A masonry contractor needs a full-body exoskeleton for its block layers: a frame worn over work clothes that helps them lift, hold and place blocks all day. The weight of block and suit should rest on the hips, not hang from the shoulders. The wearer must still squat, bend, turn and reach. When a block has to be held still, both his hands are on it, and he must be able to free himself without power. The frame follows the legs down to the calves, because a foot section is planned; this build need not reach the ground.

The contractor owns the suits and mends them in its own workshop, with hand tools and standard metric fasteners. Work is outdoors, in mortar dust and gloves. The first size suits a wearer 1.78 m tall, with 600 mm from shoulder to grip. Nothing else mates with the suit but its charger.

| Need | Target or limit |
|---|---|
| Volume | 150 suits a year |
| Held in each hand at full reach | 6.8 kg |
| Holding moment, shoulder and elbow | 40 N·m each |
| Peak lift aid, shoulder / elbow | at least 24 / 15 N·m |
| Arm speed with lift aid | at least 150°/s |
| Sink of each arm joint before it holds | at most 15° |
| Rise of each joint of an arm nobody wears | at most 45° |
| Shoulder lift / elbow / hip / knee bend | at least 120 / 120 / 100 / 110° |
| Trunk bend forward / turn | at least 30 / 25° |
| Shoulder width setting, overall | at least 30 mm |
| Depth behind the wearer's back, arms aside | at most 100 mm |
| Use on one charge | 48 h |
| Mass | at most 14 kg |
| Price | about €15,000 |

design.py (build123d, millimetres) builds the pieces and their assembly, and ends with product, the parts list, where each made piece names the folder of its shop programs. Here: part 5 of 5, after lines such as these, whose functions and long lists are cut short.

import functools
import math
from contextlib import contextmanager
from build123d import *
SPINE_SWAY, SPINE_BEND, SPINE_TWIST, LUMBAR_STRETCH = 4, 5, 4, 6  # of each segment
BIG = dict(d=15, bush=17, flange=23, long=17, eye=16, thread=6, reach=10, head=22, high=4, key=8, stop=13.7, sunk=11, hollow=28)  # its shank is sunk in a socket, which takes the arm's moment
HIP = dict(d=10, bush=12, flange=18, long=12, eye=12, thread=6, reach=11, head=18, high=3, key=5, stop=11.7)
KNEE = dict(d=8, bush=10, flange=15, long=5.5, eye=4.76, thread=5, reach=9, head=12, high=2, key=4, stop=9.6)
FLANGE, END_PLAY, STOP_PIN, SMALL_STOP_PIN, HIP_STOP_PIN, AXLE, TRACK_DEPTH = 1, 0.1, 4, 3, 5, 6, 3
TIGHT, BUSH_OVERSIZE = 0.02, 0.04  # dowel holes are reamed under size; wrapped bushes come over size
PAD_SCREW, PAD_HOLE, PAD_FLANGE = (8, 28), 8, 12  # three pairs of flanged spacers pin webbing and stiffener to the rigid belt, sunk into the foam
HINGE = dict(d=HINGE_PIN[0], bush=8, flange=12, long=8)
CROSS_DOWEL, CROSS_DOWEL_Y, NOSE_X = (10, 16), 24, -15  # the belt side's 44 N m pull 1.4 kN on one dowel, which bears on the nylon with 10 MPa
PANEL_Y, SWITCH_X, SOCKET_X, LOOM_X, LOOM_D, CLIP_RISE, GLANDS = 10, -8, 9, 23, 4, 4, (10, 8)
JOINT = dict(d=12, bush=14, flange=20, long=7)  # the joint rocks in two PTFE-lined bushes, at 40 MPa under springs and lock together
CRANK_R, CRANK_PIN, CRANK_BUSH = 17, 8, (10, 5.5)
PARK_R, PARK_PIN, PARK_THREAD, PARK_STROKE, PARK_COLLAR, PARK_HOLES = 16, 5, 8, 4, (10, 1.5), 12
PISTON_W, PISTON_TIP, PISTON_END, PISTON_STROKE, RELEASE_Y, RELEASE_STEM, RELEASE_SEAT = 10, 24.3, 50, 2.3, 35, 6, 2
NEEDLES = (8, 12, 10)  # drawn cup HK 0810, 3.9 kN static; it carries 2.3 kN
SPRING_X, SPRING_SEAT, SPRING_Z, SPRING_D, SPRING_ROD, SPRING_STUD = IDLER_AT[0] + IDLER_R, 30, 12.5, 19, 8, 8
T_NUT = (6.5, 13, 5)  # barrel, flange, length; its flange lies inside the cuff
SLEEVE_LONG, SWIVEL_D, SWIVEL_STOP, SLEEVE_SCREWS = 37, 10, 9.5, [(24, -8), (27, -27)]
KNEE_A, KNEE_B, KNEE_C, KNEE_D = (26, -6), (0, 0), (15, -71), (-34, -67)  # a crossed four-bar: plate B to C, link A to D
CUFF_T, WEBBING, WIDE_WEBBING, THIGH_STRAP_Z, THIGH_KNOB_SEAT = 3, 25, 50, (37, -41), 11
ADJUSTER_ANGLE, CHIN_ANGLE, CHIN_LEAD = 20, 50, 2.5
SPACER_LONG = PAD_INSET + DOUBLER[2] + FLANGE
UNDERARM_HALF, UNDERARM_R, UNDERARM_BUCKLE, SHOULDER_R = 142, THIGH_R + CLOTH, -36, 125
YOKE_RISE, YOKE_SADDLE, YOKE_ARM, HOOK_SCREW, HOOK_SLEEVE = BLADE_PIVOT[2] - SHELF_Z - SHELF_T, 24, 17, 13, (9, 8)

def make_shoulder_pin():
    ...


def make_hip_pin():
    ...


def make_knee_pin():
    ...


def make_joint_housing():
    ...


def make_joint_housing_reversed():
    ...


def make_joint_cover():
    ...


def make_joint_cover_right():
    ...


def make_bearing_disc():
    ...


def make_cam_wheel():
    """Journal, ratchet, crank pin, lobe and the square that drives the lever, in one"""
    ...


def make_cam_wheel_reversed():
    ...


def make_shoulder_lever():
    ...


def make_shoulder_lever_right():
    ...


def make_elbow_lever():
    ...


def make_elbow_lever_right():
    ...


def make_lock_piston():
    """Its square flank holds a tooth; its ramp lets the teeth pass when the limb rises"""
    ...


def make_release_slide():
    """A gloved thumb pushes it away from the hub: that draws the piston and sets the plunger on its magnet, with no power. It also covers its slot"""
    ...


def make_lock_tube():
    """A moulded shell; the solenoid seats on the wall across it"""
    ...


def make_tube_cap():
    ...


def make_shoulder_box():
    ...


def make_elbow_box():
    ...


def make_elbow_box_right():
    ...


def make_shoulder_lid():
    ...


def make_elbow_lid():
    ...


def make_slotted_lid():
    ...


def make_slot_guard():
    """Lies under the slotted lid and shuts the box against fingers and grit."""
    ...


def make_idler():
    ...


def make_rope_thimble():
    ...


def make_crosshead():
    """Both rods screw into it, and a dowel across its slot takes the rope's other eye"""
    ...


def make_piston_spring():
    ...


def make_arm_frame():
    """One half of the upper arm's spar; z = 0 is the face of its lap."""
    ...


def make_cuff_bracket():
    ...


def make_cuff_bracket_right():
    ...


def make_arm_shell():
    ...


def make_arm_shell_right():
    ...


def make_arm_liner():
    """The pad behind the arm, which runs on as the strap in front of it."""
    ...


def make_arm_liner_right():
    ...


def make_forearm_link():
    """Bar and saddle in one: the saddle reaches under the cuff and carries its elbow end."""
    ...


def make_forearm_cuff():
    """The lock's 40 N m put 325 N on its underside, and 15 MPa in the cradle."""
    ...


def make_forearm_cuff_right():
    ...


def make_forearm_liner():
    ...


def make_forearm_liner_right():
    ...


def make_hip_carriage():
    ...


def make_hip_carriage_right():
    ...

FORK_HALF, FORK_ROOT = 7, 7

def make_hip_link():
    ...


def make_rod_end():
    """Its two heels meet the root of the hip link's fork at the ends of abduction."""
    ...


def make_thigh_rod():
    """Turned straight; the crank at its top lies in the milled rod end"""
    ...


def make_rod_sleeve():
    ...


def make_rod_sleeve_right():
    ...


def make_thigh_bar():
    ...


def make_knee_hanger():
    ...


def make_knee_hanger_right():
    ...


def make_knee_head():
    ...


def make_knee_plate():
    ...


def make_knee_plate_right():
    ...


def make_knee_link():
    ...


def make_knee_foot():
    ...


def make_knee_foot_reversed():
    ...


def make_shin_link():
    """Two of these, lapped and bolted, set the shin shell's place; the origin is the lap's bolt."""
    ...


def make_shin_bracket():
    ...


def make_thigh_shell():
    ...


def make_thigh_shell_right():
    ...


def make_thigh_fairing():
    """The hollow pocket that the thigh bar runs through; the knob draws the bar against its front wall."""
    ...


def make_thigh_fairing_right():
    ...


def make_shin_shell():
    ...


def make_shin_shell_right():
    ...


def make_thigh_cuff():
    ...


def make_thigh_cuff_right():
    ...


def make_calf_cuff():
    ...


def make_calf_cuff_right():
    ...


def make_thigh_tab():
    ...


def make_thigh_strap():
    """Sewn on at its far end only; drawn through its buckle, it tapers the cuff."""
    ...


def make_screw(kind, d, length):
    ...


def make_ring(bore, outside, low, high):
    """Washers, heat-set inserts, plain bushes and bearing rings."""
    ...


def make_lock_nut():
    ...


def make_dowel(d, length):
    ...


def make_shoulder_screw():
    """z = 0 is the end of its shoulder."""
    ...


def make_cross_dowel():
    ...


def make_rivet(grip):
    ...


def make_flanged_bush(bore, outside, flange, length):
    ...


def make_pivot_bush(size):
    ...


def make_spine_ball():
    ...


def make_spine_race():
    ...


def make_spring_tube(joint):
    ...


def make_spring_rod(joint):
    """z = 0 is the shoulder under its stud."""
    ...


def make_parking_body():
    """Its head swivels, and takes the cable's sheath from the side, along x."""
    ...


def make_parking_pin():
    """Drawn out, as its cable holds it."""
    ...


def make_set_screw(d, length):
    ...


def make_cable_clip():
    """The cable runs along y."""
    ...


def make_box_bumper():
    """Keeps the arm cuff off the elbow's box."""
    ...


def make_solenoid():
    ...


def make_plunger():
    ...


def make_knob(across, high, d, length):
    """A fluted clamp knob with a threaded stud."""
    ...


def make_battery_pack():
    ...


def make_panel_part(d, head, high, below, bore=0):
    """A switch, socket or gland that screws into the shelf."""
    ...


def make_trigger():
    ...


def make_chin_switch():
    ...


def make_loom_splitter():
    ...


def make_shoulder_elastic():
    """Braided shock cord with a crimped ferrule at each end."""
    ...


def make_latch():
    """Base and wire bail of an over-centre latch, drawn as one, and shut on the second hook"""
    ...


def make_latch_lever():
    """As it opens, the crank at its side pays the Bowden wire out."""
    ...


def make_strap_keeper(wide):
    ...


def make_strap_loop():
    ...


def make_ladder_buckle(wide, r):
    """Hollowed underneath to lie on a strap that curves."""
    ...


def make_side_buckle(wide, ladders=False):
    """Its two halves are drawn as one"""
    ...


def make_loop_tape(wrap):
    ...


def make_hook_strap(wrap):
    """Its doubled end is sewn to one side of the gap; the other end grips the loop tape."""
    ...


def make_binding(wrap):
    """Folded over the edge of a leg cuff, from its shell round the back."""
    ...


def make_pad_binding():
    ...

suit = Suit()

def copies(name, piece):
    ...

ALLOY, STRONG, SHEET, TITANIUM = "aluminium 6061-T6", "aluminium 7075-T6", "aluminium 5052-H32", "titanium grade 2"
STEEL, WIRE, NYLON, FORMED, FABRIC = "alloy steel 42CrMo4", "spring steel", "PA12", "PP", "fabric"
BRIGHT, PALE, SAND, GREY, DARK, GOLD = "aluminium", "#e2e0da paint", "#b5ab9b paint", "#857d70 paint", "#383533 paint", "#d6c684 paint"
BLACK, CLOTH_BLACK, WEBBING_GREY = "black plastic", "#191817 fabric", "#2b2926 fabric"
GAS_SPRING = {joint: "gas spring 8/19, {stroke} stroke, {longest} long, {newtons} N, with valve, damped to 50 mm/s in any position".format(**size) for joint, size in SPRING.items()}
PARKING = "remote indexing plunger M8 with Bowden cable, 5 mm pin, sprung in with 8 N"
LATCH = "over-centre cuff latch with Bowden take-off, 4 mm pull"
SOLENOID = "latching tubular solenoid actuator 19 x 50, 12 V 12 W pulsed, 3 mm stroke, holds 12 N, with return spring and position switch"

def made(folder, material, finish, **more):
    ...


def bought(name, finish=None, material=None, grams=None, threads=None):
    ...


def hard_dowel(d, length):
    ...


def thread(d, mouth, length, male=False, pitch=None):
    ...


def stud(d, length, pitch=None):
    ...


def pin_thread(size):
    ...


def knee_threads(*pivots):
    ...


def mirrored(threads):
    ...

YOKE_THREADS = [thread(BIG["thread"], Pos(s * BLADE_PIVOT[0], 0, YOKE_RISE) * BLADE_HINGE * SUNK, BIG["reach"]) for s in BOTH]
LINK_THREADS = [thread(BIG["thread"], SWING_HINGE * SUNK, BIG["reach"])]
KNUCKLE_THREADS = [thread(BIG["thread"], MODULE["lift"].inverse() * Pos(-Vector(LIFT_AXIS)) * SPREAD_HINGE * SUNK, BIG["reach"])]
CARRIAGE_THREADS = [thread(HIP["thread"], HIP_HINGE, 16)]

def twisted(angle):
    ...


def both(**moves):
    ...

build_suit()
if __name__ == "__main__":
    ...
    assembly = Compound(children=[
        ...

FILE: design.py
        *copies("Shoulder pin", make_shoulder_pin()),  # Shoulder pin
        *copies("Joint housing", make_joint_housing()),  # Joint housing
        *copies("Joint housing reversed", make_joint_housing_reversed()),  # Joint housing reversed
        *copies("Joint cover left", make_joint_cover()),  # Joint cover left
        *copies("Joint cover right", make_joint_cover_right()),  # Joint cover right
        *copies("Bearing disc", make_bearing_disc()),  # Bearing disc
        *copies("Cam wheel", make_cam_wheel()),  # Cam wheel
        *copies("Cam wheel reversed", make_cam_wheel_reversed()),  # Cam wheel reversed
        *copies("Shoulder lever left", make_shoulder_lever()),  # Shoulder lever left
        *copies("Shoulder lever right", make_shoulder_lever_right()),  # Shoulder lever right
        *copies("Elbow lever left", make_elbow_lever()),  # Elbow lever left
        *copies("Elbow lever right", make_elbow_lever_right()),  # Elbow lever right
        *copies("Lock piston", make_lock_piston()),  # Lock piston
        *copies("Release slide", make_release_slide()),  # Release slide
        *copies("Piston spring", make_piston_spring()),  # Piston spring
        *copies("Lock tube", make_lock_tube()),  # Lock tube
        *copies("Tube cap", make_tube_cap()),  # Tube cap
        *copies("Shoulder box", make_shoulder_box()),  # Shoulder box

        *copies("Elbow box left", make_elbow_box()),  # Elbow box left
        *copies("Elbow box right", make_elbow_box_right()),  # Elbow box right
        *copies("Shoulder lid", make_shoulder_lid()),  # Shoulder lid
        *copies("Elbow lid", make_elbow_lid()),  # Elbow lid
        *copies("Slotted lid", make_slotted_lid()),  # Slotted lid
        *copies("Slot guard", make_slot_guard()),  # Slot guard
        *copies("Idler", make_idler()),  # Idler
        *copies("Rope thimble", make_rope_thimble()),  # Rope thimble
        *copies("Crosshead", make_crosshead()),  # Crosshead
        *copies("Arm frame", make_arm_frame()),  # Arm frame
        *copies("Cuff bracket left", make_cuff_bracket()),  # Cuff bracket left
        *copies("Cuff bracket right", make_cuff_bracket_right()),  # Cuff bracket right
        *copies("Arm shell left", make_arm_shell()),  # Arm shell left
        *copies("Arm shell right", make_arm_shell_right()),  # Arm shell right
        *copies("Arm liner left", make_arm_liner()),  # Arm liner left
        *copies("Arm liner right", make_arm_liner_right()),  # Arm liner right
        *copies("Forearm link", make_forearm_link()),  # Forearm link
        *copies("Forearm cuff left", make_forearm_cuff()),  # Forearm cuff left
        *copies("Forearm cuff right", make_forearm_cuff_right()),  # Forearm cuff right
        *copies("Forearm liner left", make_forearm_liner()),  # Forearm liner left
        *copies("Forearm liner right", make_forearm_liner_right()),  # Forearm liner right
        *copies("Hip carriage left", make_hip_carriage()),  # Hip carriage left
        *copies("Hip carriage right", make_hip_carriage_right()),  # Hip carriage right
        *copies("Hip link", make_hip_link()),  # Hip link
        *copies("Hip pin", make_hip_pin()),  # Hip pin
        *copies("Rod end", make_rod_end()),  # Rod end
        *copies("Thigh rod", make_thigh_rod()),  # Thigh rod
        *copies("Rod sleeve left", make_rod_sleeve()),  # Rod sleeve left
        *copies("Rod sleeve right", make_rod_sleeve_right()),  # Rod sleeve right
        *copies("Thigh bar", make_thigh_bar()),  # Thigh bar
        *copies("Thigh shell left", make_thigh_shell()),  # Thigh shell left
        *copies("Thigh shell right", make_thigh_shell_right()),  # Thigh shell right
        *copies("Thigh fairing left", make_thigh_fairing()),  # Thigh fairing left
        *copies("Thigh fairing right", make_thigh_fairing_right()),  # Thigh fairing right
        *copies("Thigh cuff left", make_thigh_cuff()),  # Thigh cuff left
        *copies("Thigh cuff right", make_thigh_cuff_right()),  # Thigh cuff right
        *copies("Thigh strap", make_thigh_strap()),  # Thigh strap
        *copies("Thigh tab", make_thigh_tab()),  # Thigh tab
        *copies("Knee hanger left", make_knee_hanger()),  # Knee hanger left
        *copies("Knee hanger right", make_knee_hanger_right()),  # Knee hanger right
        *copies("Knee head", make_knee_head()),  # Knee head
        *copies("Knee plate left", make_knee_plate()),  # Knee plate left
        *copies("Knee plate right", make_knee_plate_right()),  # Knee plate right
        *copies("Knee link", make_knee_link()),  # Knee link
        *copies("Knee foot", make_knee_foot()),  # Knee foot
        *copies("Knee foot reversed", make_knee_foot_reversed()),  # Knee foot reversed
        *copies("Knee pin", make_knee_pin()),  # Knee pin
        *copies("Shin link", make_shin_link()),  # Shin link
        *copies("Shin bracket", make_shin_bracket()),  # Shin bracket
        *copies("Shin shell left", make_shin_shell()),  # Shin shell left
        *copies("Shin shell right", make_shin_shell_right()),  # Shin shell right
        *copies("Calf cuff left", make_calf_cuff()),  # Calf cuff left
        *copies("Calf cuff right", make_calf_cuff_right()),  # Calf cuff right
        *copies("Spine ball", make_spine_ball()),  # Spine ball
        *copies("Spine race", make_spine_race()),  # Spine race
        *copies("Shoulder bush", make_pivot_bush(BIG)),  # Shoulder bush
        *copies("Joint bush", make_pivot_bush(JOINT)),  # Joint bush
        *copies("Crank bush", make_ring(CRANK_PIN, CRANK_BUSH[0] + BUSH_OVERSIZE, 0, CRANK_BUSH[1])),  # Crank bush
        *copies("Needle bearing", make_ring(NEEDLES[0] + 0.04, NEEDLES[1] + BUSH_OVERSIZE, -NEEDLES[2] / 2, NEEDLES[2] / 2)),  # Needle bearing
        *copies("Hip bush", make_pivot_bush(HIP)),  # Hip bush
        *copies("Knee bush", make_pivot_bush(KNEE)),  # Knee bush
        *copies("Swivel bush", make_flanged_bush(SWIVEL_D, SWIVEL_D + 2 + BUSH_OVERSIZE, 15, 12)),  # Swivel bush
        *copies("Hook sleeve", make_flanged_bush(6.4, HOOK_SLEEVE[0], 11.5, HOOK_SLEEVE[1] + FLANGE)),  # Hook sleeve
        *copies("Rod end bush", make_ring(6.04, 8 + BUSH_OVERSIZE, FORK_HALF - 5, FORK_HALF + 5)),  # Rod end bush
        *copies("Belt bush", make_pivot_bush(HINGE)),  # Belt bush
        *copies("Belt hinge screw", make_shoulder_screw()),  # Belt hinge screw
        *copies("Cross dowel M5", make_cross_dowel()),  # Cross dowel M5
        *copies("Shoulder gas spring", make_spring_tube("lift")),  # Shoulder gas spring
        *copies("Shoulder gas spring rod", make_spring_rod("lift")),  # Shoulder gas spring rod
        *copies("Elbow gas spring", make_spring_tube("elbow")),  # Elbow gas spring
        *copies("Elbow gas spring rod", make_spring_rod("elbow")),  # Elbow gas spring rod
        *copies("Parking plunger", make_parking_body()),  # Parking plunger
        *copies("Parking pin", make_parking_pin()),  # Parking pin
        *copies("Solenoid", make_solenoid()),  # Solenoid
        *copies("Solenoid plunger", make_plunger()),  # Solenoid plunger
        *copies("Battery pack", make_battery_pack()),  # Battery pack
        *copies("Master switch", make_panel_part(12, 15, 6, 18)),  # Master switch
        *copies("Charging socket", make_panel_part(8, 11, 3, 14, 2.1)),  # Charging socket
        *copies("Cable gland", make_panel_part(8, 11, 10, 8, 4.2)),  # Cable gland
        *copies("Twin gland", make_panel_part(GLANDS[0], 13, 10, 8, LOOM_D + CHIN_LEAD + 0.4)),  # Twin gland
        *copies("Trigger", make_trigger()),  # Trigger
        *copies("Chin switch", make_chin_switch()),  # Chin switch
        *copies("Loom splitter", make_loom_splitter()),  # Loom splitter
        *copies("Shoulder elastic", make_shoulder_elastic()),  # Shoulder elastic
        *copies("Width knob", make_knob(40, 18, 6, 30)),  # Width knob
        *copies("Cuff knob", make_knob(32, 13, 5, 12)),  # Cuff knob
        *copies("Thigh knob", make_knob(36, 14, 5, 18)),  # Thigh knob
        *copies("Thumb screw", make_knob(26, 8, 5, 17)),  # Thumb screw
        *copies("Lace dial", make_knob(30, 11, 5, 5)),  # Lace dial
        *copies("Latch", make_latch()),  # Latch
        *copies("Latch lever", make_latch_lever()),  # Latch lever
        *copies("Ladder buckle", make_ladder_buckle(WEBBING, UNDERARM_R)),  # Ladder buckle
        *copies("Strap keeper", make_strap_keeper(WIDE_WEBBING)),  # Strap keeper
        *copies("Strap loop", make_strap_loop()),  # Strap loop
        *copies("Strap adjuster", make_ladder_buckle(WIDE_WEBBING, SHOULDER_R)),  # Strap adjuster
        *copies("Wide buckle", make_side_buckle(WIDE_WEBBING, ladders=True)),  # Wide buckle
        *copies("Sternum buckle", make_side_buckle(WEBBING)),  # Sternum buckle
        *copies("Pad binding", make_pad_binding()),  # Pad binding
        *copies("Thigh binding", make_binding("Thigh")),  # Thigh binding
        *copies("Calf binding", make_binding("Calf")),  # Calf binding
        *copies("Arm loop tape", make_loop_tape("Arm")),  # Arm loop tape
        *copies("Arm hook strap", make_hook_strap("Arm")),  # Arm hook strap
        *copies("Thigh loop tape", make_loop_tape("Thigh")),  # Thigh loop tape
        *copies("Thigh hook strap", make_hook_strap("Thigh")),  # Thigh hook strap
        *copies("Calf loop tape", make_loop_tape("Calf")),  # Calf loop tape
        *copies("Calf hook strap", make_hook_strap("Calf")),  # Calf hook strap
        *copies("Lock nut M5", make_lock_nut()),  # Lock nut M5
        *copies("Washer M3", make_ring(3.2, 7, 0, 0.5)),  # Washer M3
        *copies("Pad spacer", make_flanged_bush(4.2, PAD_HOLE - 0.1, PAD_FLANGE, SPACER_LONG)),  # Pad spacer
        *copies("Flanged insert M5", make_flanged_bush(5, *T_NUT)),  # Flanged insert M5
        *copies("Cable clip", make_cable_clip()),  # Cable clip
        *copies("Box bumper", make_box_bumper()),  # Box bumper
        *copies("Wide washer M5", make_ring(5.3, 15, 0, 1.2)),  # Wide washer M5
        *copies("Button screw M2.5x6", make_screw("Button", 2.5, 6)),  # Button screw M2.5x6
        *copies("Button screw M3x16", make_screw("Button", 3, 16)),  # Button screw M3x16
        *copies("Button screw M3x4", make_screw("Button", 3, 4)),  # Button screw M3x4
        *copies("Button screw M3x6", make_screw("Button", 3, 6)),  # Button screw M3x6
        *copies("Button screw M3x8", make_screw("Button", 3, 8)),  # Button screw M3x8
        *copies("Button screw M4x10", make_screw("Button", 4, 10)),  # Button screw M4x10
        *copies("Button screw M4x12", make_screw("Button", 4, 12)),  # Button screw M4x12
        *copies("Button screw M4x14", make_screw("Button", 4, 14)),  # Button screw M4x14
        *copies("Button screw M4x25", make_screw("Button", 4, 25)),  # Button screw M4x25
        *copies("Button screw M5x10", make_screw("Button", 5, 10)),  # Button screw M5x10
        *copies("Button screw M5x12", make_screw("Button", 5, 12)),  # Button screw M5x12
        *copies("Button screw M5x16", make_screw("Button", 5, 16)),  # Button screw M5x16
        *copies("Button screw M5x20", make_screw("Button", 5, 20)),  # Button screw M5x20
        *copies("Button screw M5x25", make_screw("Button", 5, 25)),  # Button screw M5x25
        *copies("Button screw M5x8", make_screw("Button", 5, 8)),  # Button screw M5x8
        *copies("Button screw M6x14", make_screw("Button", 6, 14)),  # Button screw M6x14
        *copies("Button screw M6x20", make_screw("Button", 6, 20)),  # Button screw M6x20
        *copies("Cap screw M3x10", make_screw("Cap", 3, 10)),  # Cap screw M3x10
        *copies("Cap screw M3x70", make_screw("Cap", 3, 70)),  # Cap screw M3x70
        *copies("Cap screw M5x16", make_screw("Cap", 5, 16)),  # Cap screw M5x16
        *copies("Cap screw M5x30", make_screw("Cap", 5, 30)),  # Cap screw M5x30
        *copies("Cap screw M6x40", make_screw("Cap", 6, 40)),  # Cap screw M6x40
        *copies("Dowel 3x18", make_dowel(3, 18)),  # Dowel 3x18
        *copies("Dowel 3x8", make_dowel(3, 8)),  # Dowel 3x8
        *copies("Dowel 4x10", make_dowel(4, 10)),  # Dowel 4x10
        *copies("Dowel 4x14", make_dowel(4, 14)),  # Dowel 4x14
        *copies("Dowel 4x8", make_dowel(4, 8)),  # Dowel 4x8
        *copies("Dowel 5x10", make_dowel(5, 10)),  # Dowel 5x10
        *copies("Dowel 5x12", make_dowel(5, 12)),  # Dowel 5x12
        *copies("Dowel 6x12", make_dowel(6, 12)),  # Dowel 6x12
        *copies("Dowel 6x40", make_dowel(6, 40)),  # Dowel 6x40
        *copies("Dowel 8x28", make_dowel(8, 28)),  # Dowel 8x28
        *copies("Insert M3x3", make_ring(3, 4, -3, 0)),  # Insert M3x3
        *copies("Insert M3x4", make_ring(3, 4, -4, 0)),  # Insert M3x4
        *copies("Insert M4x6", make_ring(4, 5, -6, 0)),  # Insert M4x6
        *copies("Insert M4x8", make_ring(4, 5, -8, 0)),  # Insert M4x8
        *copies("Insert M5x5", make_ring(5, 6, -5, 0)),  # Insert M5x5
        *copies("Rivet 3x6", make_rivet(6)),  # Rivet 3x6
        *copies("Rivet 3x7", make_rivet(7)),  # Rivet 3x7
        *copies("Rivet 3x9", make_rivet(9)),  # Rivet 3x9
        *copies("Set screw M4x10", make_set_screw(4, 10)),  # Set screw M4x10
        *copies("Sunk screw M3x8", make_screw("Sunk", 3, 8)),  # Sunk screw M3x8
        *copies("Sunk screw M4x12", make_screw("Sunk", 4, 12)),  # Sunk screw M4x12
        *copies("Sunk screw M4x16", make_screw("Sunk", 4, 16)),  # Sunk screw M4x16
        *copies("Sunk screw M4x20", make_screw("Sunk", 4, 20)),  # Sunk screw M4x20
        *copies("Sunk screw M4x45", make_screw("Sunk", 4, 45)),  # Sunk screw M4x45
        *copies("Sunk screw M5x12", make_screw("Sunk", 5, 12)),  # Sunk screw M5x12
        *copies("Sunk screw M5x20", make_screw("Sunk", 5, 20)),  # Sunk screw M5x20
        *copies("Sunk screw M5x30", make_screw("Sunk", 5, 30)),  # Sunk screw M5x30
    ])

    product = {
        "name": "Masonry exoskeleton",
        "yearly": 150,
        "pieces": {
            "Belt plate": made("belt_plate", ALLOY, SAND),
            "Belt wing": made("belt_wing", ALLOY, SAND),
            "Belt coupling": made("belt_coupling", ALLOY, BRIGHT),
            "Belt member left": made("belt_member_left", NYLON, "#0d0e16 paint"),
            "Belt member right": made("belt_member_right", NYLON, "#0d0e16 paint"),
            "Track cap": made("track_cap", NYLON, "#0d0e16 paint"),
            "Slide shoe": made("slide_shoe", "acetal (POM)", BLACK),
            "Waist pad": made("waist_pad", "foam", CLOTH_BLACK),
            "Waist stiffener": made("waist_stiffener", "ABS", BLACK),
            "Hip stiffener left": made("hip_stiffener_left", "ABS", BLACK),
            "Hip stiffener right": made("hip_stiffener_right", "ABS", BLACK),
            "Belt doubler": made("belt_doubler", SHEET, BRIGHT),
            "Vertebra": made("vertebra", STRONG, DARK),
            "Spine disc": made("spine_disc", "rubber NR", "#d9763c rubber"),
            "Lumbar stud": made("lumbar_stud", STEEL, "nickel"),
            "Lumbar spring": made("lumbar_spring", WIRE, "steel"),
            "Spine case": made("spine_case", STRONG, DARK),
            "Case lid": made("case_lid", NYLON, BLACK),
            "Lock board": made("lock_board", "FR4", "green plastic"),
            "Spine sleeve": made("spine_sleeve", FABRIC, "#33312f fabric"),
            "Sleeve tab": made("sleeve_tab", FABRIC, CLOTH_BLACK),
            "Back pad": made("back_pad", FABRIC, CLOTH_BLACK),
            "Pad plate": made("pad_plate", SHEET, BRIGHT),
            "Waist strap": made("waist_strap", FABRIC, WEBBING_GREY),
            "Chest band": made("chest_band", FABRIC, CLOTH_BLACK),
            "Chest tab": made("chest_tab", FABRIC, WEBBING_GREY),
            "Underarm strap": made("underarm_strap", FABRIC, WEBBING_GREY),
            "Underarm tab": made("underarm_tab", FABRIC, WEBBING_GREY),
            "Shoulder strap": made("shoulder_strap", FABRIC, "#45464c fabric"),
            "Shoulder webbing": made("shoulder_webbing", FABRIC, WEBBING_GREY),
            "Yoke shelf": made("yoke_shelf", ALLOY, PALE),
            "Yoke": made("yoke", STRONG, PALE, threads=YOKE_THREADS),
            "Hanging hook": made("hanging_hook", NYLON, "#3a3734 plastic"),
            "Wing left": made("wing_left", STRONG, PALE),
            "Wing right": made("wing_right", STRONG, PALE),
            "Wing guard left": made("wing_guard_left", NYLON, BLACK),
            "Wing guard right": made("wing_guard_right", NYLON, BLACK),
            "Blade plate left": made("blade_plate_left", ALLOY, "#5a5651 paint"),
            "Blade plate right": made("blade_plate_right", ALLOY, "#5a5651 paint"),
            "Bent link left": made("bent_link_left", STRONG, PALE),
            "Bent link right": made("bent_link_right", STRONG, PALE),
            "Shoulder link left": made("shoulder_link_left", STRONG, DARK, threads=LINK_THREADS),
            "Shoulder link right": made("shoulder_link_right", STRONG, DARK, threads=mirrored(LINK_THREADS)),
            "Link cover": made("link_cover", SHEET, GREY),
            "Shoulder bridge left": made("shoulder_bridge_left", NYLON, "#2c2a29 plastic"),
            "Shoulder bridge right": made("shoulder_bridge_right", NYLON, "#2c2a29 plastic"),
            "Shoulder pin": made("shoulder_pin", STEEL, "nickel", threads=pin_thread(BIG)),
            "Joint housing": made("joint_housing", STRONG, BRIGHT),
            "Joint housing reversed": made("joint_housing_reversed", STRONG, BRIGHT),
            "Joint cover left": made("joint_cover_left", STRONG, BRIGHT),
            "Joint cover right": made("joint_cover_right", STRONG, BRIGHT),
            "Bearing disc": made("bearing_disc", SHEET, "#77787c paint"),
            "Cam wheel": made("cam_wheel", STEEL, "blackened steel"),
            "Cam wheel reversed": made("cam_wheel_reversed", STEEL, "blackened steel"),
            "Shoulder lever left": made("shoulder_lever_left", STRONG, DARK, threads=KNUCKLE_THREADS),
            "Shoulder lever right": made("shoulder_lever_right", STRONG, DARK, threads=mirrored(KNUCKLE_THREADS)),
            "Elbow lever left": made("elbow_lever_left", STRONG, GREY),
            "Elbow lever right": made("elbow_lever_right", STRONG, GREY),
            "Lock piston": made("lock_piston", STEEL, "blackened steel"),
            "Release slide": made("release_slide", NYLON, BLACK),
            "Piston spring": made("piston_spring", WIRE, "steel"),
            "Lock tube": made("lock_tube", "ABS", "#dcdcda plastic"),
            "Tube cap": made("tube_cap", SHEET, "#77787c paint"),
            "Shoulder box": made("shoulder_box", ALLOY, PALE),
            "Elbow box left": made("elbow_box_left", ALLOY, PALE),
            "Elbow box right": made("elbow_box_right", ALLOY, GOLD),
            "Shoulder lid": made("shoulder_lid", SHEET, PALE),
            "Elbow lid": made("elbow_lid", SHEET, PALE),
            "Slotted lid": made("slotted_lid", SHEET, GOLD),
            "Slot guard": made("slot_guard", "ABS", BLACK),
            "Idler": made("idler", STRONG, BRIGHT),
            "Rope thimble": made("rope_thimble", STRONG, BRIGHT),
            "Crosshead": made("crosshead", STRONG, BRIGHT),
            "Arm frame": made("arm_frame", STRONG, BRIGHT),
            "Cuff bracket left": made("cuff_bracket_left", NYLON, BLACK),
            "Cuff bracket right": made("cuff_bracket_right", NYLON, BLACK),
            "Arm shell left": made("arm_shell_left", FORMED, "#5e5954 plastic"),
            "Arm shell right": made("arm_shell_right", FORMED, "#2b2a28 plastic"),
            "Arm liner left": made("arm_liner_left", FABRIC, CLOTH_BLACK),
            "Arm liner right": made("arm_liner_right", FABRIC, CLOTH_BLACK),
            "Forearm link": made("forearm_link", STRONG, BRIGHT),
            "Forearm cuff left": made("forearm_cuff_left", NYLON, BLACK),
            "Forearm cuff right": made("forearm_cuff_right", NYLON, BLACK),
            "Forearm liner left": made("forearm_liner_left", FABRIC, CLOTH_BLACK),
            "Forearm liner right": made("forearm_liner_right", FABRIC, CLOTH_BLACK),
            "Hip carriage left": made("hip_carriage_left", STRONG, GREY, threads=CARRIAGE_THREADS),
            "Hip carriage right": made("hip_carriage_right", STRONG, GREY, threads=mirrored(CARRIAGE_THREADS)),
            "Hip link": made("hip_link", STRONG, GREY),
            "Hip pin": made("hip_pin", STEEL, "nickel", threads=pin_thread(HIP)),
            "Rod end": made("rod_end", STRONG, GREY),
            "Thigh rod": made("thigh_rod", TITANIUM, "titanium"),
            "Rod sleeve left": made("rod_sleeve_left", STRONG, SAND),
            "Rod sleeve right": made("rod_sleeve_right", STRONG, SAND),
            "Thigh bar": made("thigh_bar", STRONG, GREY),
            "Thigh shell left": made("thigh_shell_left", FORMED, BLACK),
            "Thigh shell right": made("thigh_shell_right", FORMED, BLACK),
            "Thigh fairing left": made("thigh_fairing_left", NYLON, BLACK),
            "Thigh fairing right": made("thigh_fairing_right", NYLON, BLACK),
            "Thigh cuff left": made("thigh_cuff_left", FABRIC, CLOTH_BLACK),
            "Thigh cuff right": made("thigh_cuff_right", FABRIC, CLOTH_BLACK),
            "Thigh strap": made("thigh_strap", FABRIC, WEBBING_GREY),
            "Thigh tab": made("thigh_tab", FABRIC, WEBBING_GREY),
            "Knee hanger left": made("knee_hanger_left", STRONG, SAND),
            "Knee hanger right": made("knee_hanger_right", STRONG, SAND),
            "Knee head": made("knee_head", STRONG, GREY, threads=knee_threads(KNEE_A, KNEE_B)),
            "Knee plate left": made("knee_plate_left", STRONG, GREY),
            "Knee plate right": made("knee_plate_right", STRONG, GREY),
            "Knee link": made("knee_link", STRONG, GREY),
            "Knee foot": made("knee_foot", STRONG, GREY, threads=knee_threads(KNEE_C, KNEE_D)),
            "Knee foot reversed": made("knee_foot_reversed", STRONG, GREY, threads=knee_threads(KNEE_C, KNEE_D)),
            "Knee pin": made("knee_pin", STEEL, "nickel", threads=pin_thread(KNEE)),
            "Shin link": made("shin_link", STRONG, BRIGHT),
            "Shin bracket": made("shin_bracket", STRONG, SAND),
            "Shin shell left": made("shin_shell_left", NYLON, "#26272a plastic"),
            "Shin shell right": made("shin_shell_right", NYLON, "#26272a plastic"),
            "Calf cuff left": made("calf_cuff_left", FABRIC, CLOTH_BLACK),
            "Calf cuff right": made("calf_cuff_right", FABRIC, CLOTH_BLACK),
            "Spine ball": bought("spherical plain bearing GE 8 C", "steel", "steel", 3),
            "Spine race": bought("spherical plain bearing GE 8 C", "steel", "steel", 4),
            "Shoulder bush": bought("flanged dry bush 15 x 17 x 17, PTFE-lined, 140 MPa", "bronze", "bronze", 8),
            "Joint bush": bought("flanged dry bush 12 x 14 x 7, PTFE-lined", "bronze", "bronze", 3),
            "Crank bush": bought("dry bush 8 x 10 x 5.5, PTFE-lined", "bronze", "bronze", 1.2),
            "Needle bearing": bought("drawn cup needle bearing HK 0810, 8 x 12 x 10, greased", "steel", "hardened steel", 3),
            "Hip bush": bought("flanged dry bush 10 x 12 x 12", "bronze", "bronze", 4),
            "Knee bush": bought("flanged dry bush 8 x 10 x 5.5", "bronze", "bronze", 2),
            "Swivel bush": bought("flanged polymer bush 10 x 12 x 12, flange 15", "grey plastic", "PA6", 0.7),
            "Hook sleeve": bought("flanged compression limiter M6, 9 x 9", "zinc steel", "steel", 2),
            "Rod end bush": bought("dry bush 6 x 8 x 10", "bronze", "bronze", 2),
            "Belt bush": bought("flanged dry bush 6 x 8 x 8", "bronze", "bronze", 1.7),
            "Belt hinge screw": bought("low-head shoulder screw 6 f9 x 50, M5 x 6, class 12.9", "blackened steel", "hardened steel", 13, stud(5, 6)),
            "Cross dowel M5": bought("cross dowel M5, 10 x 16", "zinc steel", "steel", 8, [thread(5, Pos(0, 0, CROSS_DOWEL[0] / 2), CROSS_DOWEL[0])]),
            "Shoulder gas spring": bought(GAS_SPRING["lift"], "black paint", "steel", 52),
            "Shoulder gas spring rod": bought(GAS_SPRING["lift"], "chrome", "steel", 30, stud(6, SPRING_STUD)),
            "Elbow gas spring": bought(GAS_SPRING["elbow"], "black paint", "steel", 45),
            "Elbow gas spring rod": bought(GAS_SPRING["elbow"], "chrome", "steel", 26, stud(6, SPRING_STUD)),
            "Parking plunger": bought(PARKING, "stainless steel", "stainless steel", 5.5, stud(PARK_THREAD, 7.5)),
            "Parking pin": bought(PARKING, "blackened steel", "hardened steel", 2.5),
            "Solenoid": bought(SOLENOID, "zinc steel", "steel", 70),
            "Solenoid plunger": bought(SOLENOID, "steel", "steel", 7),
            "Battery pack": bought("lithium-ion battery pack 3S 18650, 11.1 V 2.6 Ah, with protection circuit, thermistor and keyed three-pole plug of its own series", "blue plastic", "PVC", 150),
            "Master switch": bought("sealed latching push switch M12, 24 V 3 A", "red plastic", "PA6", 8, stud(12, 7, 0.75)),
            "Charging socket": bought("keyed three-pole panel socket M8 with cap, 30 V 3 A", BLACK, "PA6", 4, stud(8, 7, 1)),
            "Cable gland": bought("cable gland M8 for 3 to 5 mm", BLACK, "PA6", 3, stud(8, 7, 1)),
            "Twin gland": bought("cable gland M10 with a two-hole seal, for 4 and 2.5 mm", BLACK, "PA6", 4, stud(GLANDS[0], 7, 1)),
            "Trigger": bought("sealed push button with M4 stud, 12 V 50 mA", BLACK, "PA6", 5, stud(4, 6)),
            "Chin switch": bought("sealed push button pad 28 mm with adhesive flange and two-core lead, 3 N, 12 V 50 mA", BLACK, "PA6", 7),
            "Loom splitter": bought("overmoulded three-way cable splitter with keyed M8 sockets, 30 V 4 A", BLACK, "PA6", 22),
            "Shoulder elastic": bought("braided elastic shock cord 12 mm, 245 free length, with crimped ends", CLOTH_BLACK, "rubber", 35),
            "Width knob": bought("clamp knob 40 mm, M6 x 30 stud, class 8.8", BLACK, "PA6", 24, stud(6, 30)),
            "Cuff knob": bought("clamp knob 32 mm, M5 x 12 stud", BLACK, "PA6", 11, stud(5, 12)),
            "Thigh knob": bought("clamp knob 36 mm, M5 x 18 stud", BLACK, "PA6", 14, stud(5, 18)),
            "Thumb screw": bought("thumb screw 26 mm, M5 x 17", GREY, "aluminium", 11, stud(5, 17)),
            "Lace dial": bought("ratcheting lacing dial 30 mm with its spool, M5 stud", BLACK, "PA6", 9, stud(5, 5)),
            "Latch": bought(LATCH, "stainless steel", "stainless steel", 9),
            "Latch lever": bought(LATCH, "#e03a22 plastic", "PA6", 2),
            "Ladder buckle": bought("sew-on ladder buckle for 25 mm webbing", BLACK, "acetal (POM)", 3),
            "Strap keeper": bought("strap keeper for 50 mm webbing", BLACK, "acetal (POM)", 5),
            "Strap loop": bought("strap loop for 25 mm webbing", BLACK, "acetal (POM)", 1),
            "Strap adjuster": bought("sew-on ladder buckle for 50 mm webbing", BLACK, "acetal (POM)", 5),
            "Wide buckle": bought("side-release buckle for 50 mm webbing, adjustable at both ends", BLACK, "acetal (POM)", 28),
            "Sternum buckle": bought("side-release buckle for 25 mm webbing", BLACK, "acetal (POM)", 12),
            "Pad binding": bought("binding tape 10 mm, folded, 145 long", WEBBING_GREY, FABRIC, 0.4),
            "Thigh binding": bought("binding tape 15 mm, 255 long", WEBBING_GREY, FABRIC, 1),
            "Calf binding": bought("binding tape 15 mm, 220 long", WEBBING_GREY, FABRIC, 1),
            "Arm loop tape": bought("sew-on loop tape of a hook-and-loop fastener, 25 x 70", CLOTH_BLACK, FABRIC, 0.6),
            "Arm hook strap": bought("sew-on hook tape of a hook-and-loop fastener, 25 x 130", CLOTH_BLACK, FABRIC, 1),
            "Thigh loop tape": bought("sew-on loop tape of a hook-and-loop fastener, 100 x 70", CLOTH_BLACK, FABRIC, 2.2),
            "Thigh hook strap": bought("sew-on hook tape of a hook-and-loop fastener, 100 x 130", CLOTH_BLACK, FABRIC, 4),
            "Calf loop tape": bought("sew-on loop tape of a hook-and-loop fastener, 50 x 70", CLOTH_BLACK, FABRIC, 1.1),
            "Calf hook strap": bought("sew-on hook tape of a hook-and-loop fastener, 50 x 130", CLOTH_BLACK, FABRIC, 2),
            "Lock nut M5": bought("ISO7040 M5"),
            "Washer M3": bought("ISO7089 M3"),
            "Pad spacer": bought("flanged spacer M4, 8 x 4.7", "stainless steel", "stainless steel", 1.8),
            "Flanged insert M5": bought("knurled flanged insert M5 x 5", "brass", "brass", 1.4, [thread(5, Pos(0, 0, T_NUT[2]), T_NUT[2])]),
            "Cable clip": bought("bonded cable tie mount with its tie, for 4 mm", BLACK, "PA6", 0.3),
            "Box bumper": bought("self-adhesive bumper 15 x 9", "#e6e2d4 plastic", "TPE", 1.5),
            "Wide washer M5": bought("wide washer ISO 7093 M5", "stainless steel", "stainless steel", 1.5),
            "Button screw M2.5x6": bought("ISO7380 M2.5x6"),
            "Button screw M3x16": bought("ISO7380 M3x16"),
            "Button screw M3x4": bought("ISO7380 M3x4"),
            "Button screw M3x6": bought("ISO7380 M3x6"),
            "Button screw M3x8": bought("ISO7380 M3x8"),
            "Button screw M4x10": bought("ISO7380 M4x10"),
            "Button screw M4x12": bought("ISO7380 M4x12"),
            "Button screw M4x14": bought("ISO7380 M4x14"),
            "Button screw M4x25": bought("ISO7380 M4x25"),
            "Button screw M5x10": bought("ISO7380 M5x10"),
            "Button screw M5x12": bought("ISO7380 M5x12"),
            "Button screw M5x16": bought("ISO7380 M5x16"),
            "Button screw M5x20": bought("ISO7380 M5x20"),
            "Button screw M5x25": bought("ISO7380 M5x25"),
            "Button screw M5x8": bought("ISO7380 M5x8"),
            "Button screw M6x14": bought("ISO7380 M6x14"),
            "Button screw M6x20": bought("ISO7380 M6x20"),
            "Cap screw M3x10": bought("ISO4762 M3x10"),
            "Cap screw M3x70": bought("ISO4762 M3x70"),
            "Cap screw M5x16": bought("ISO4762 M5x16"),
            "Cap screw M5x30": bought("ISO4762 M5x30"),
            "Cap screw M6x40": bought("ISO4762 M6x40"),
            "Dowel 3x18": hard_dowel(3, 18),
            "Dowel 3x8": hard_dowel(3, 8),
            "Dowel 4x10": hard_dowel(4, 10),
            "Dowel 4x14": hard_dowel(4, 14),
            "Dowel 4x8": hard_dowel(4, 8),
            "Dowel 5x10": hard_dowel(5, 10),
            "Dowel 5x12": hard_dowel(5, 12),
            "Dowel 6x12": hard_dowel(6, 12),
            "Dowel 6x40": hard_dowel(6, 40),
            "Dowel 8x28": hard_dowel(8, 28),
            "Insert M3x3": bought("INSERT M3x3"),
            "Insert M3x4": bought("INSERT M3x4"),
            "Insert M4x6": bought("INSERT M4x6"),
            "Insert M4x8": bought("INSERT M4x8"),
            "Insert M5x5": bought("INSERT M5x5"),
            "Rivet 3x6": bought("RIVET 3x6"),
            "Rivet 3x7": bought("RIVET 3x7"),
            "Rivet 3x9": bought("RIVET 3x9"),
            "Set screw M4x10": bought("ISO4026 M4x10"),
            "Sunk screw M3x8": bought("ISO10642 M3x8"),
            "Sunk screw M4x12": bought("ISO10642 M4x12"),
            "Sunk screw M4x16": bought("ISO10642 M4x16"),
            "Sunk screw M4x20": bought("ISO10642 M4x20"),
            "Sunk screw M4x45": bought("ISO10642 M4x45"),
            "Sunk screw M5x12": bought("ISO10642 M5x12"),
            "Sunk screw M5x20": bought("ISO10642 M5x20"),
            "Sunk screw M5x30": bought("ISO10642 M5x30"),
        },
        "bodies": suit.bodies, "joins": suit.joins, "joints": suit.joints, "stops": suit.stops, "loops": suit.loops,
        "couples": suit.couples, "followers": suit.followers, "springs": suit.springs, "slings": suit.slings, "bends": suit.bends, "drives": suit.drives, "tools": suit.tools, "order": suit.steps,
        # Rails: the pack gives 11.1 V, 2 A in pulses of 50 ms, through J1, which takes no plug but the pack's, the 3 A fuse and the master switch on J2, which cuts all drives;
        # U2 makes 3.3 V, 10 mA, for the controller U1, which sleeps between pulses, as do the bridges; under 10 V it sounds BZ1 and sets no lock again.
        # The keyed socket takes only the suit's 12.6 V, 0.5 A constant-current, constant-voltage charger, which reaches the pack through J3 and the fuse, and its thermistor by the third pole.
        # Left loom, eight cores on J4: shoulder solenoid from bridge U3, elbow solenoid from U4, 1 A each, and their two position switches and the left trigger to U1.
        # Right loom, eight cores on J5: shoulder solenoid from U5, elbow solenoid from U6, and their two position switches and the right trigger to U1.
        # Each loom ends in the splitter on its arm; from there four cores go on to each solenoid, and two to the trigger. The chin switch has two cores on J6, to U1; its plug is of a larger series than the others.
        "cables": suit.cables,  # the first two are the spine's cords, the four on the cams are ropes, the four on the latches are Bowden cables, and the four on the calves are laces
        "show": [{"move": both(shoulder_lock=PISTON_STROKE, elbow_lock=PISTON_STROKE), "seconds": 0.2},
                 {"move": both(hip=55, hip_abduction=15, knee=-55, shoulder_swing=25, shoulder_spread=-12, shoulder_lift=50, elbow=-40), "seconds": 1.4},
                 {"move": both(hip=0, hip_abduction=0, knee=0, shoulder_lift=90, elbow=-10, shoulder_blade=8), "seconds": 1.4},
                 {"move": both(shoulder_lock=0, elbow_lock=0), "seconds": 0.2},
                 {"move": {**twisted(SPINE_TWIST), "hip left": 35, "knee left": -25}, "seconds": 1.2},
                 {"move": both(shoulder_lock=PISTON_STROKE, elbow_lock=PISTON_STROKE), "seconds": 0.2},
                 {"move": {**twisted(0), **both(hip=0, knee=0, shoulder_blade=0, shoulder_swing=0, shoulder_spread=0, shoulder_lift=0, elbow=0)}, "seconds": 1.4}],
        "stands": False,  # worn
        "spec": {"grams": 10500, "volts": 11.1, "run_hours": 48, "loads": [{"joint": joint, "newton_metres": 40} for joint in both(shoulder_lift=0, elbow=0)]},
    }
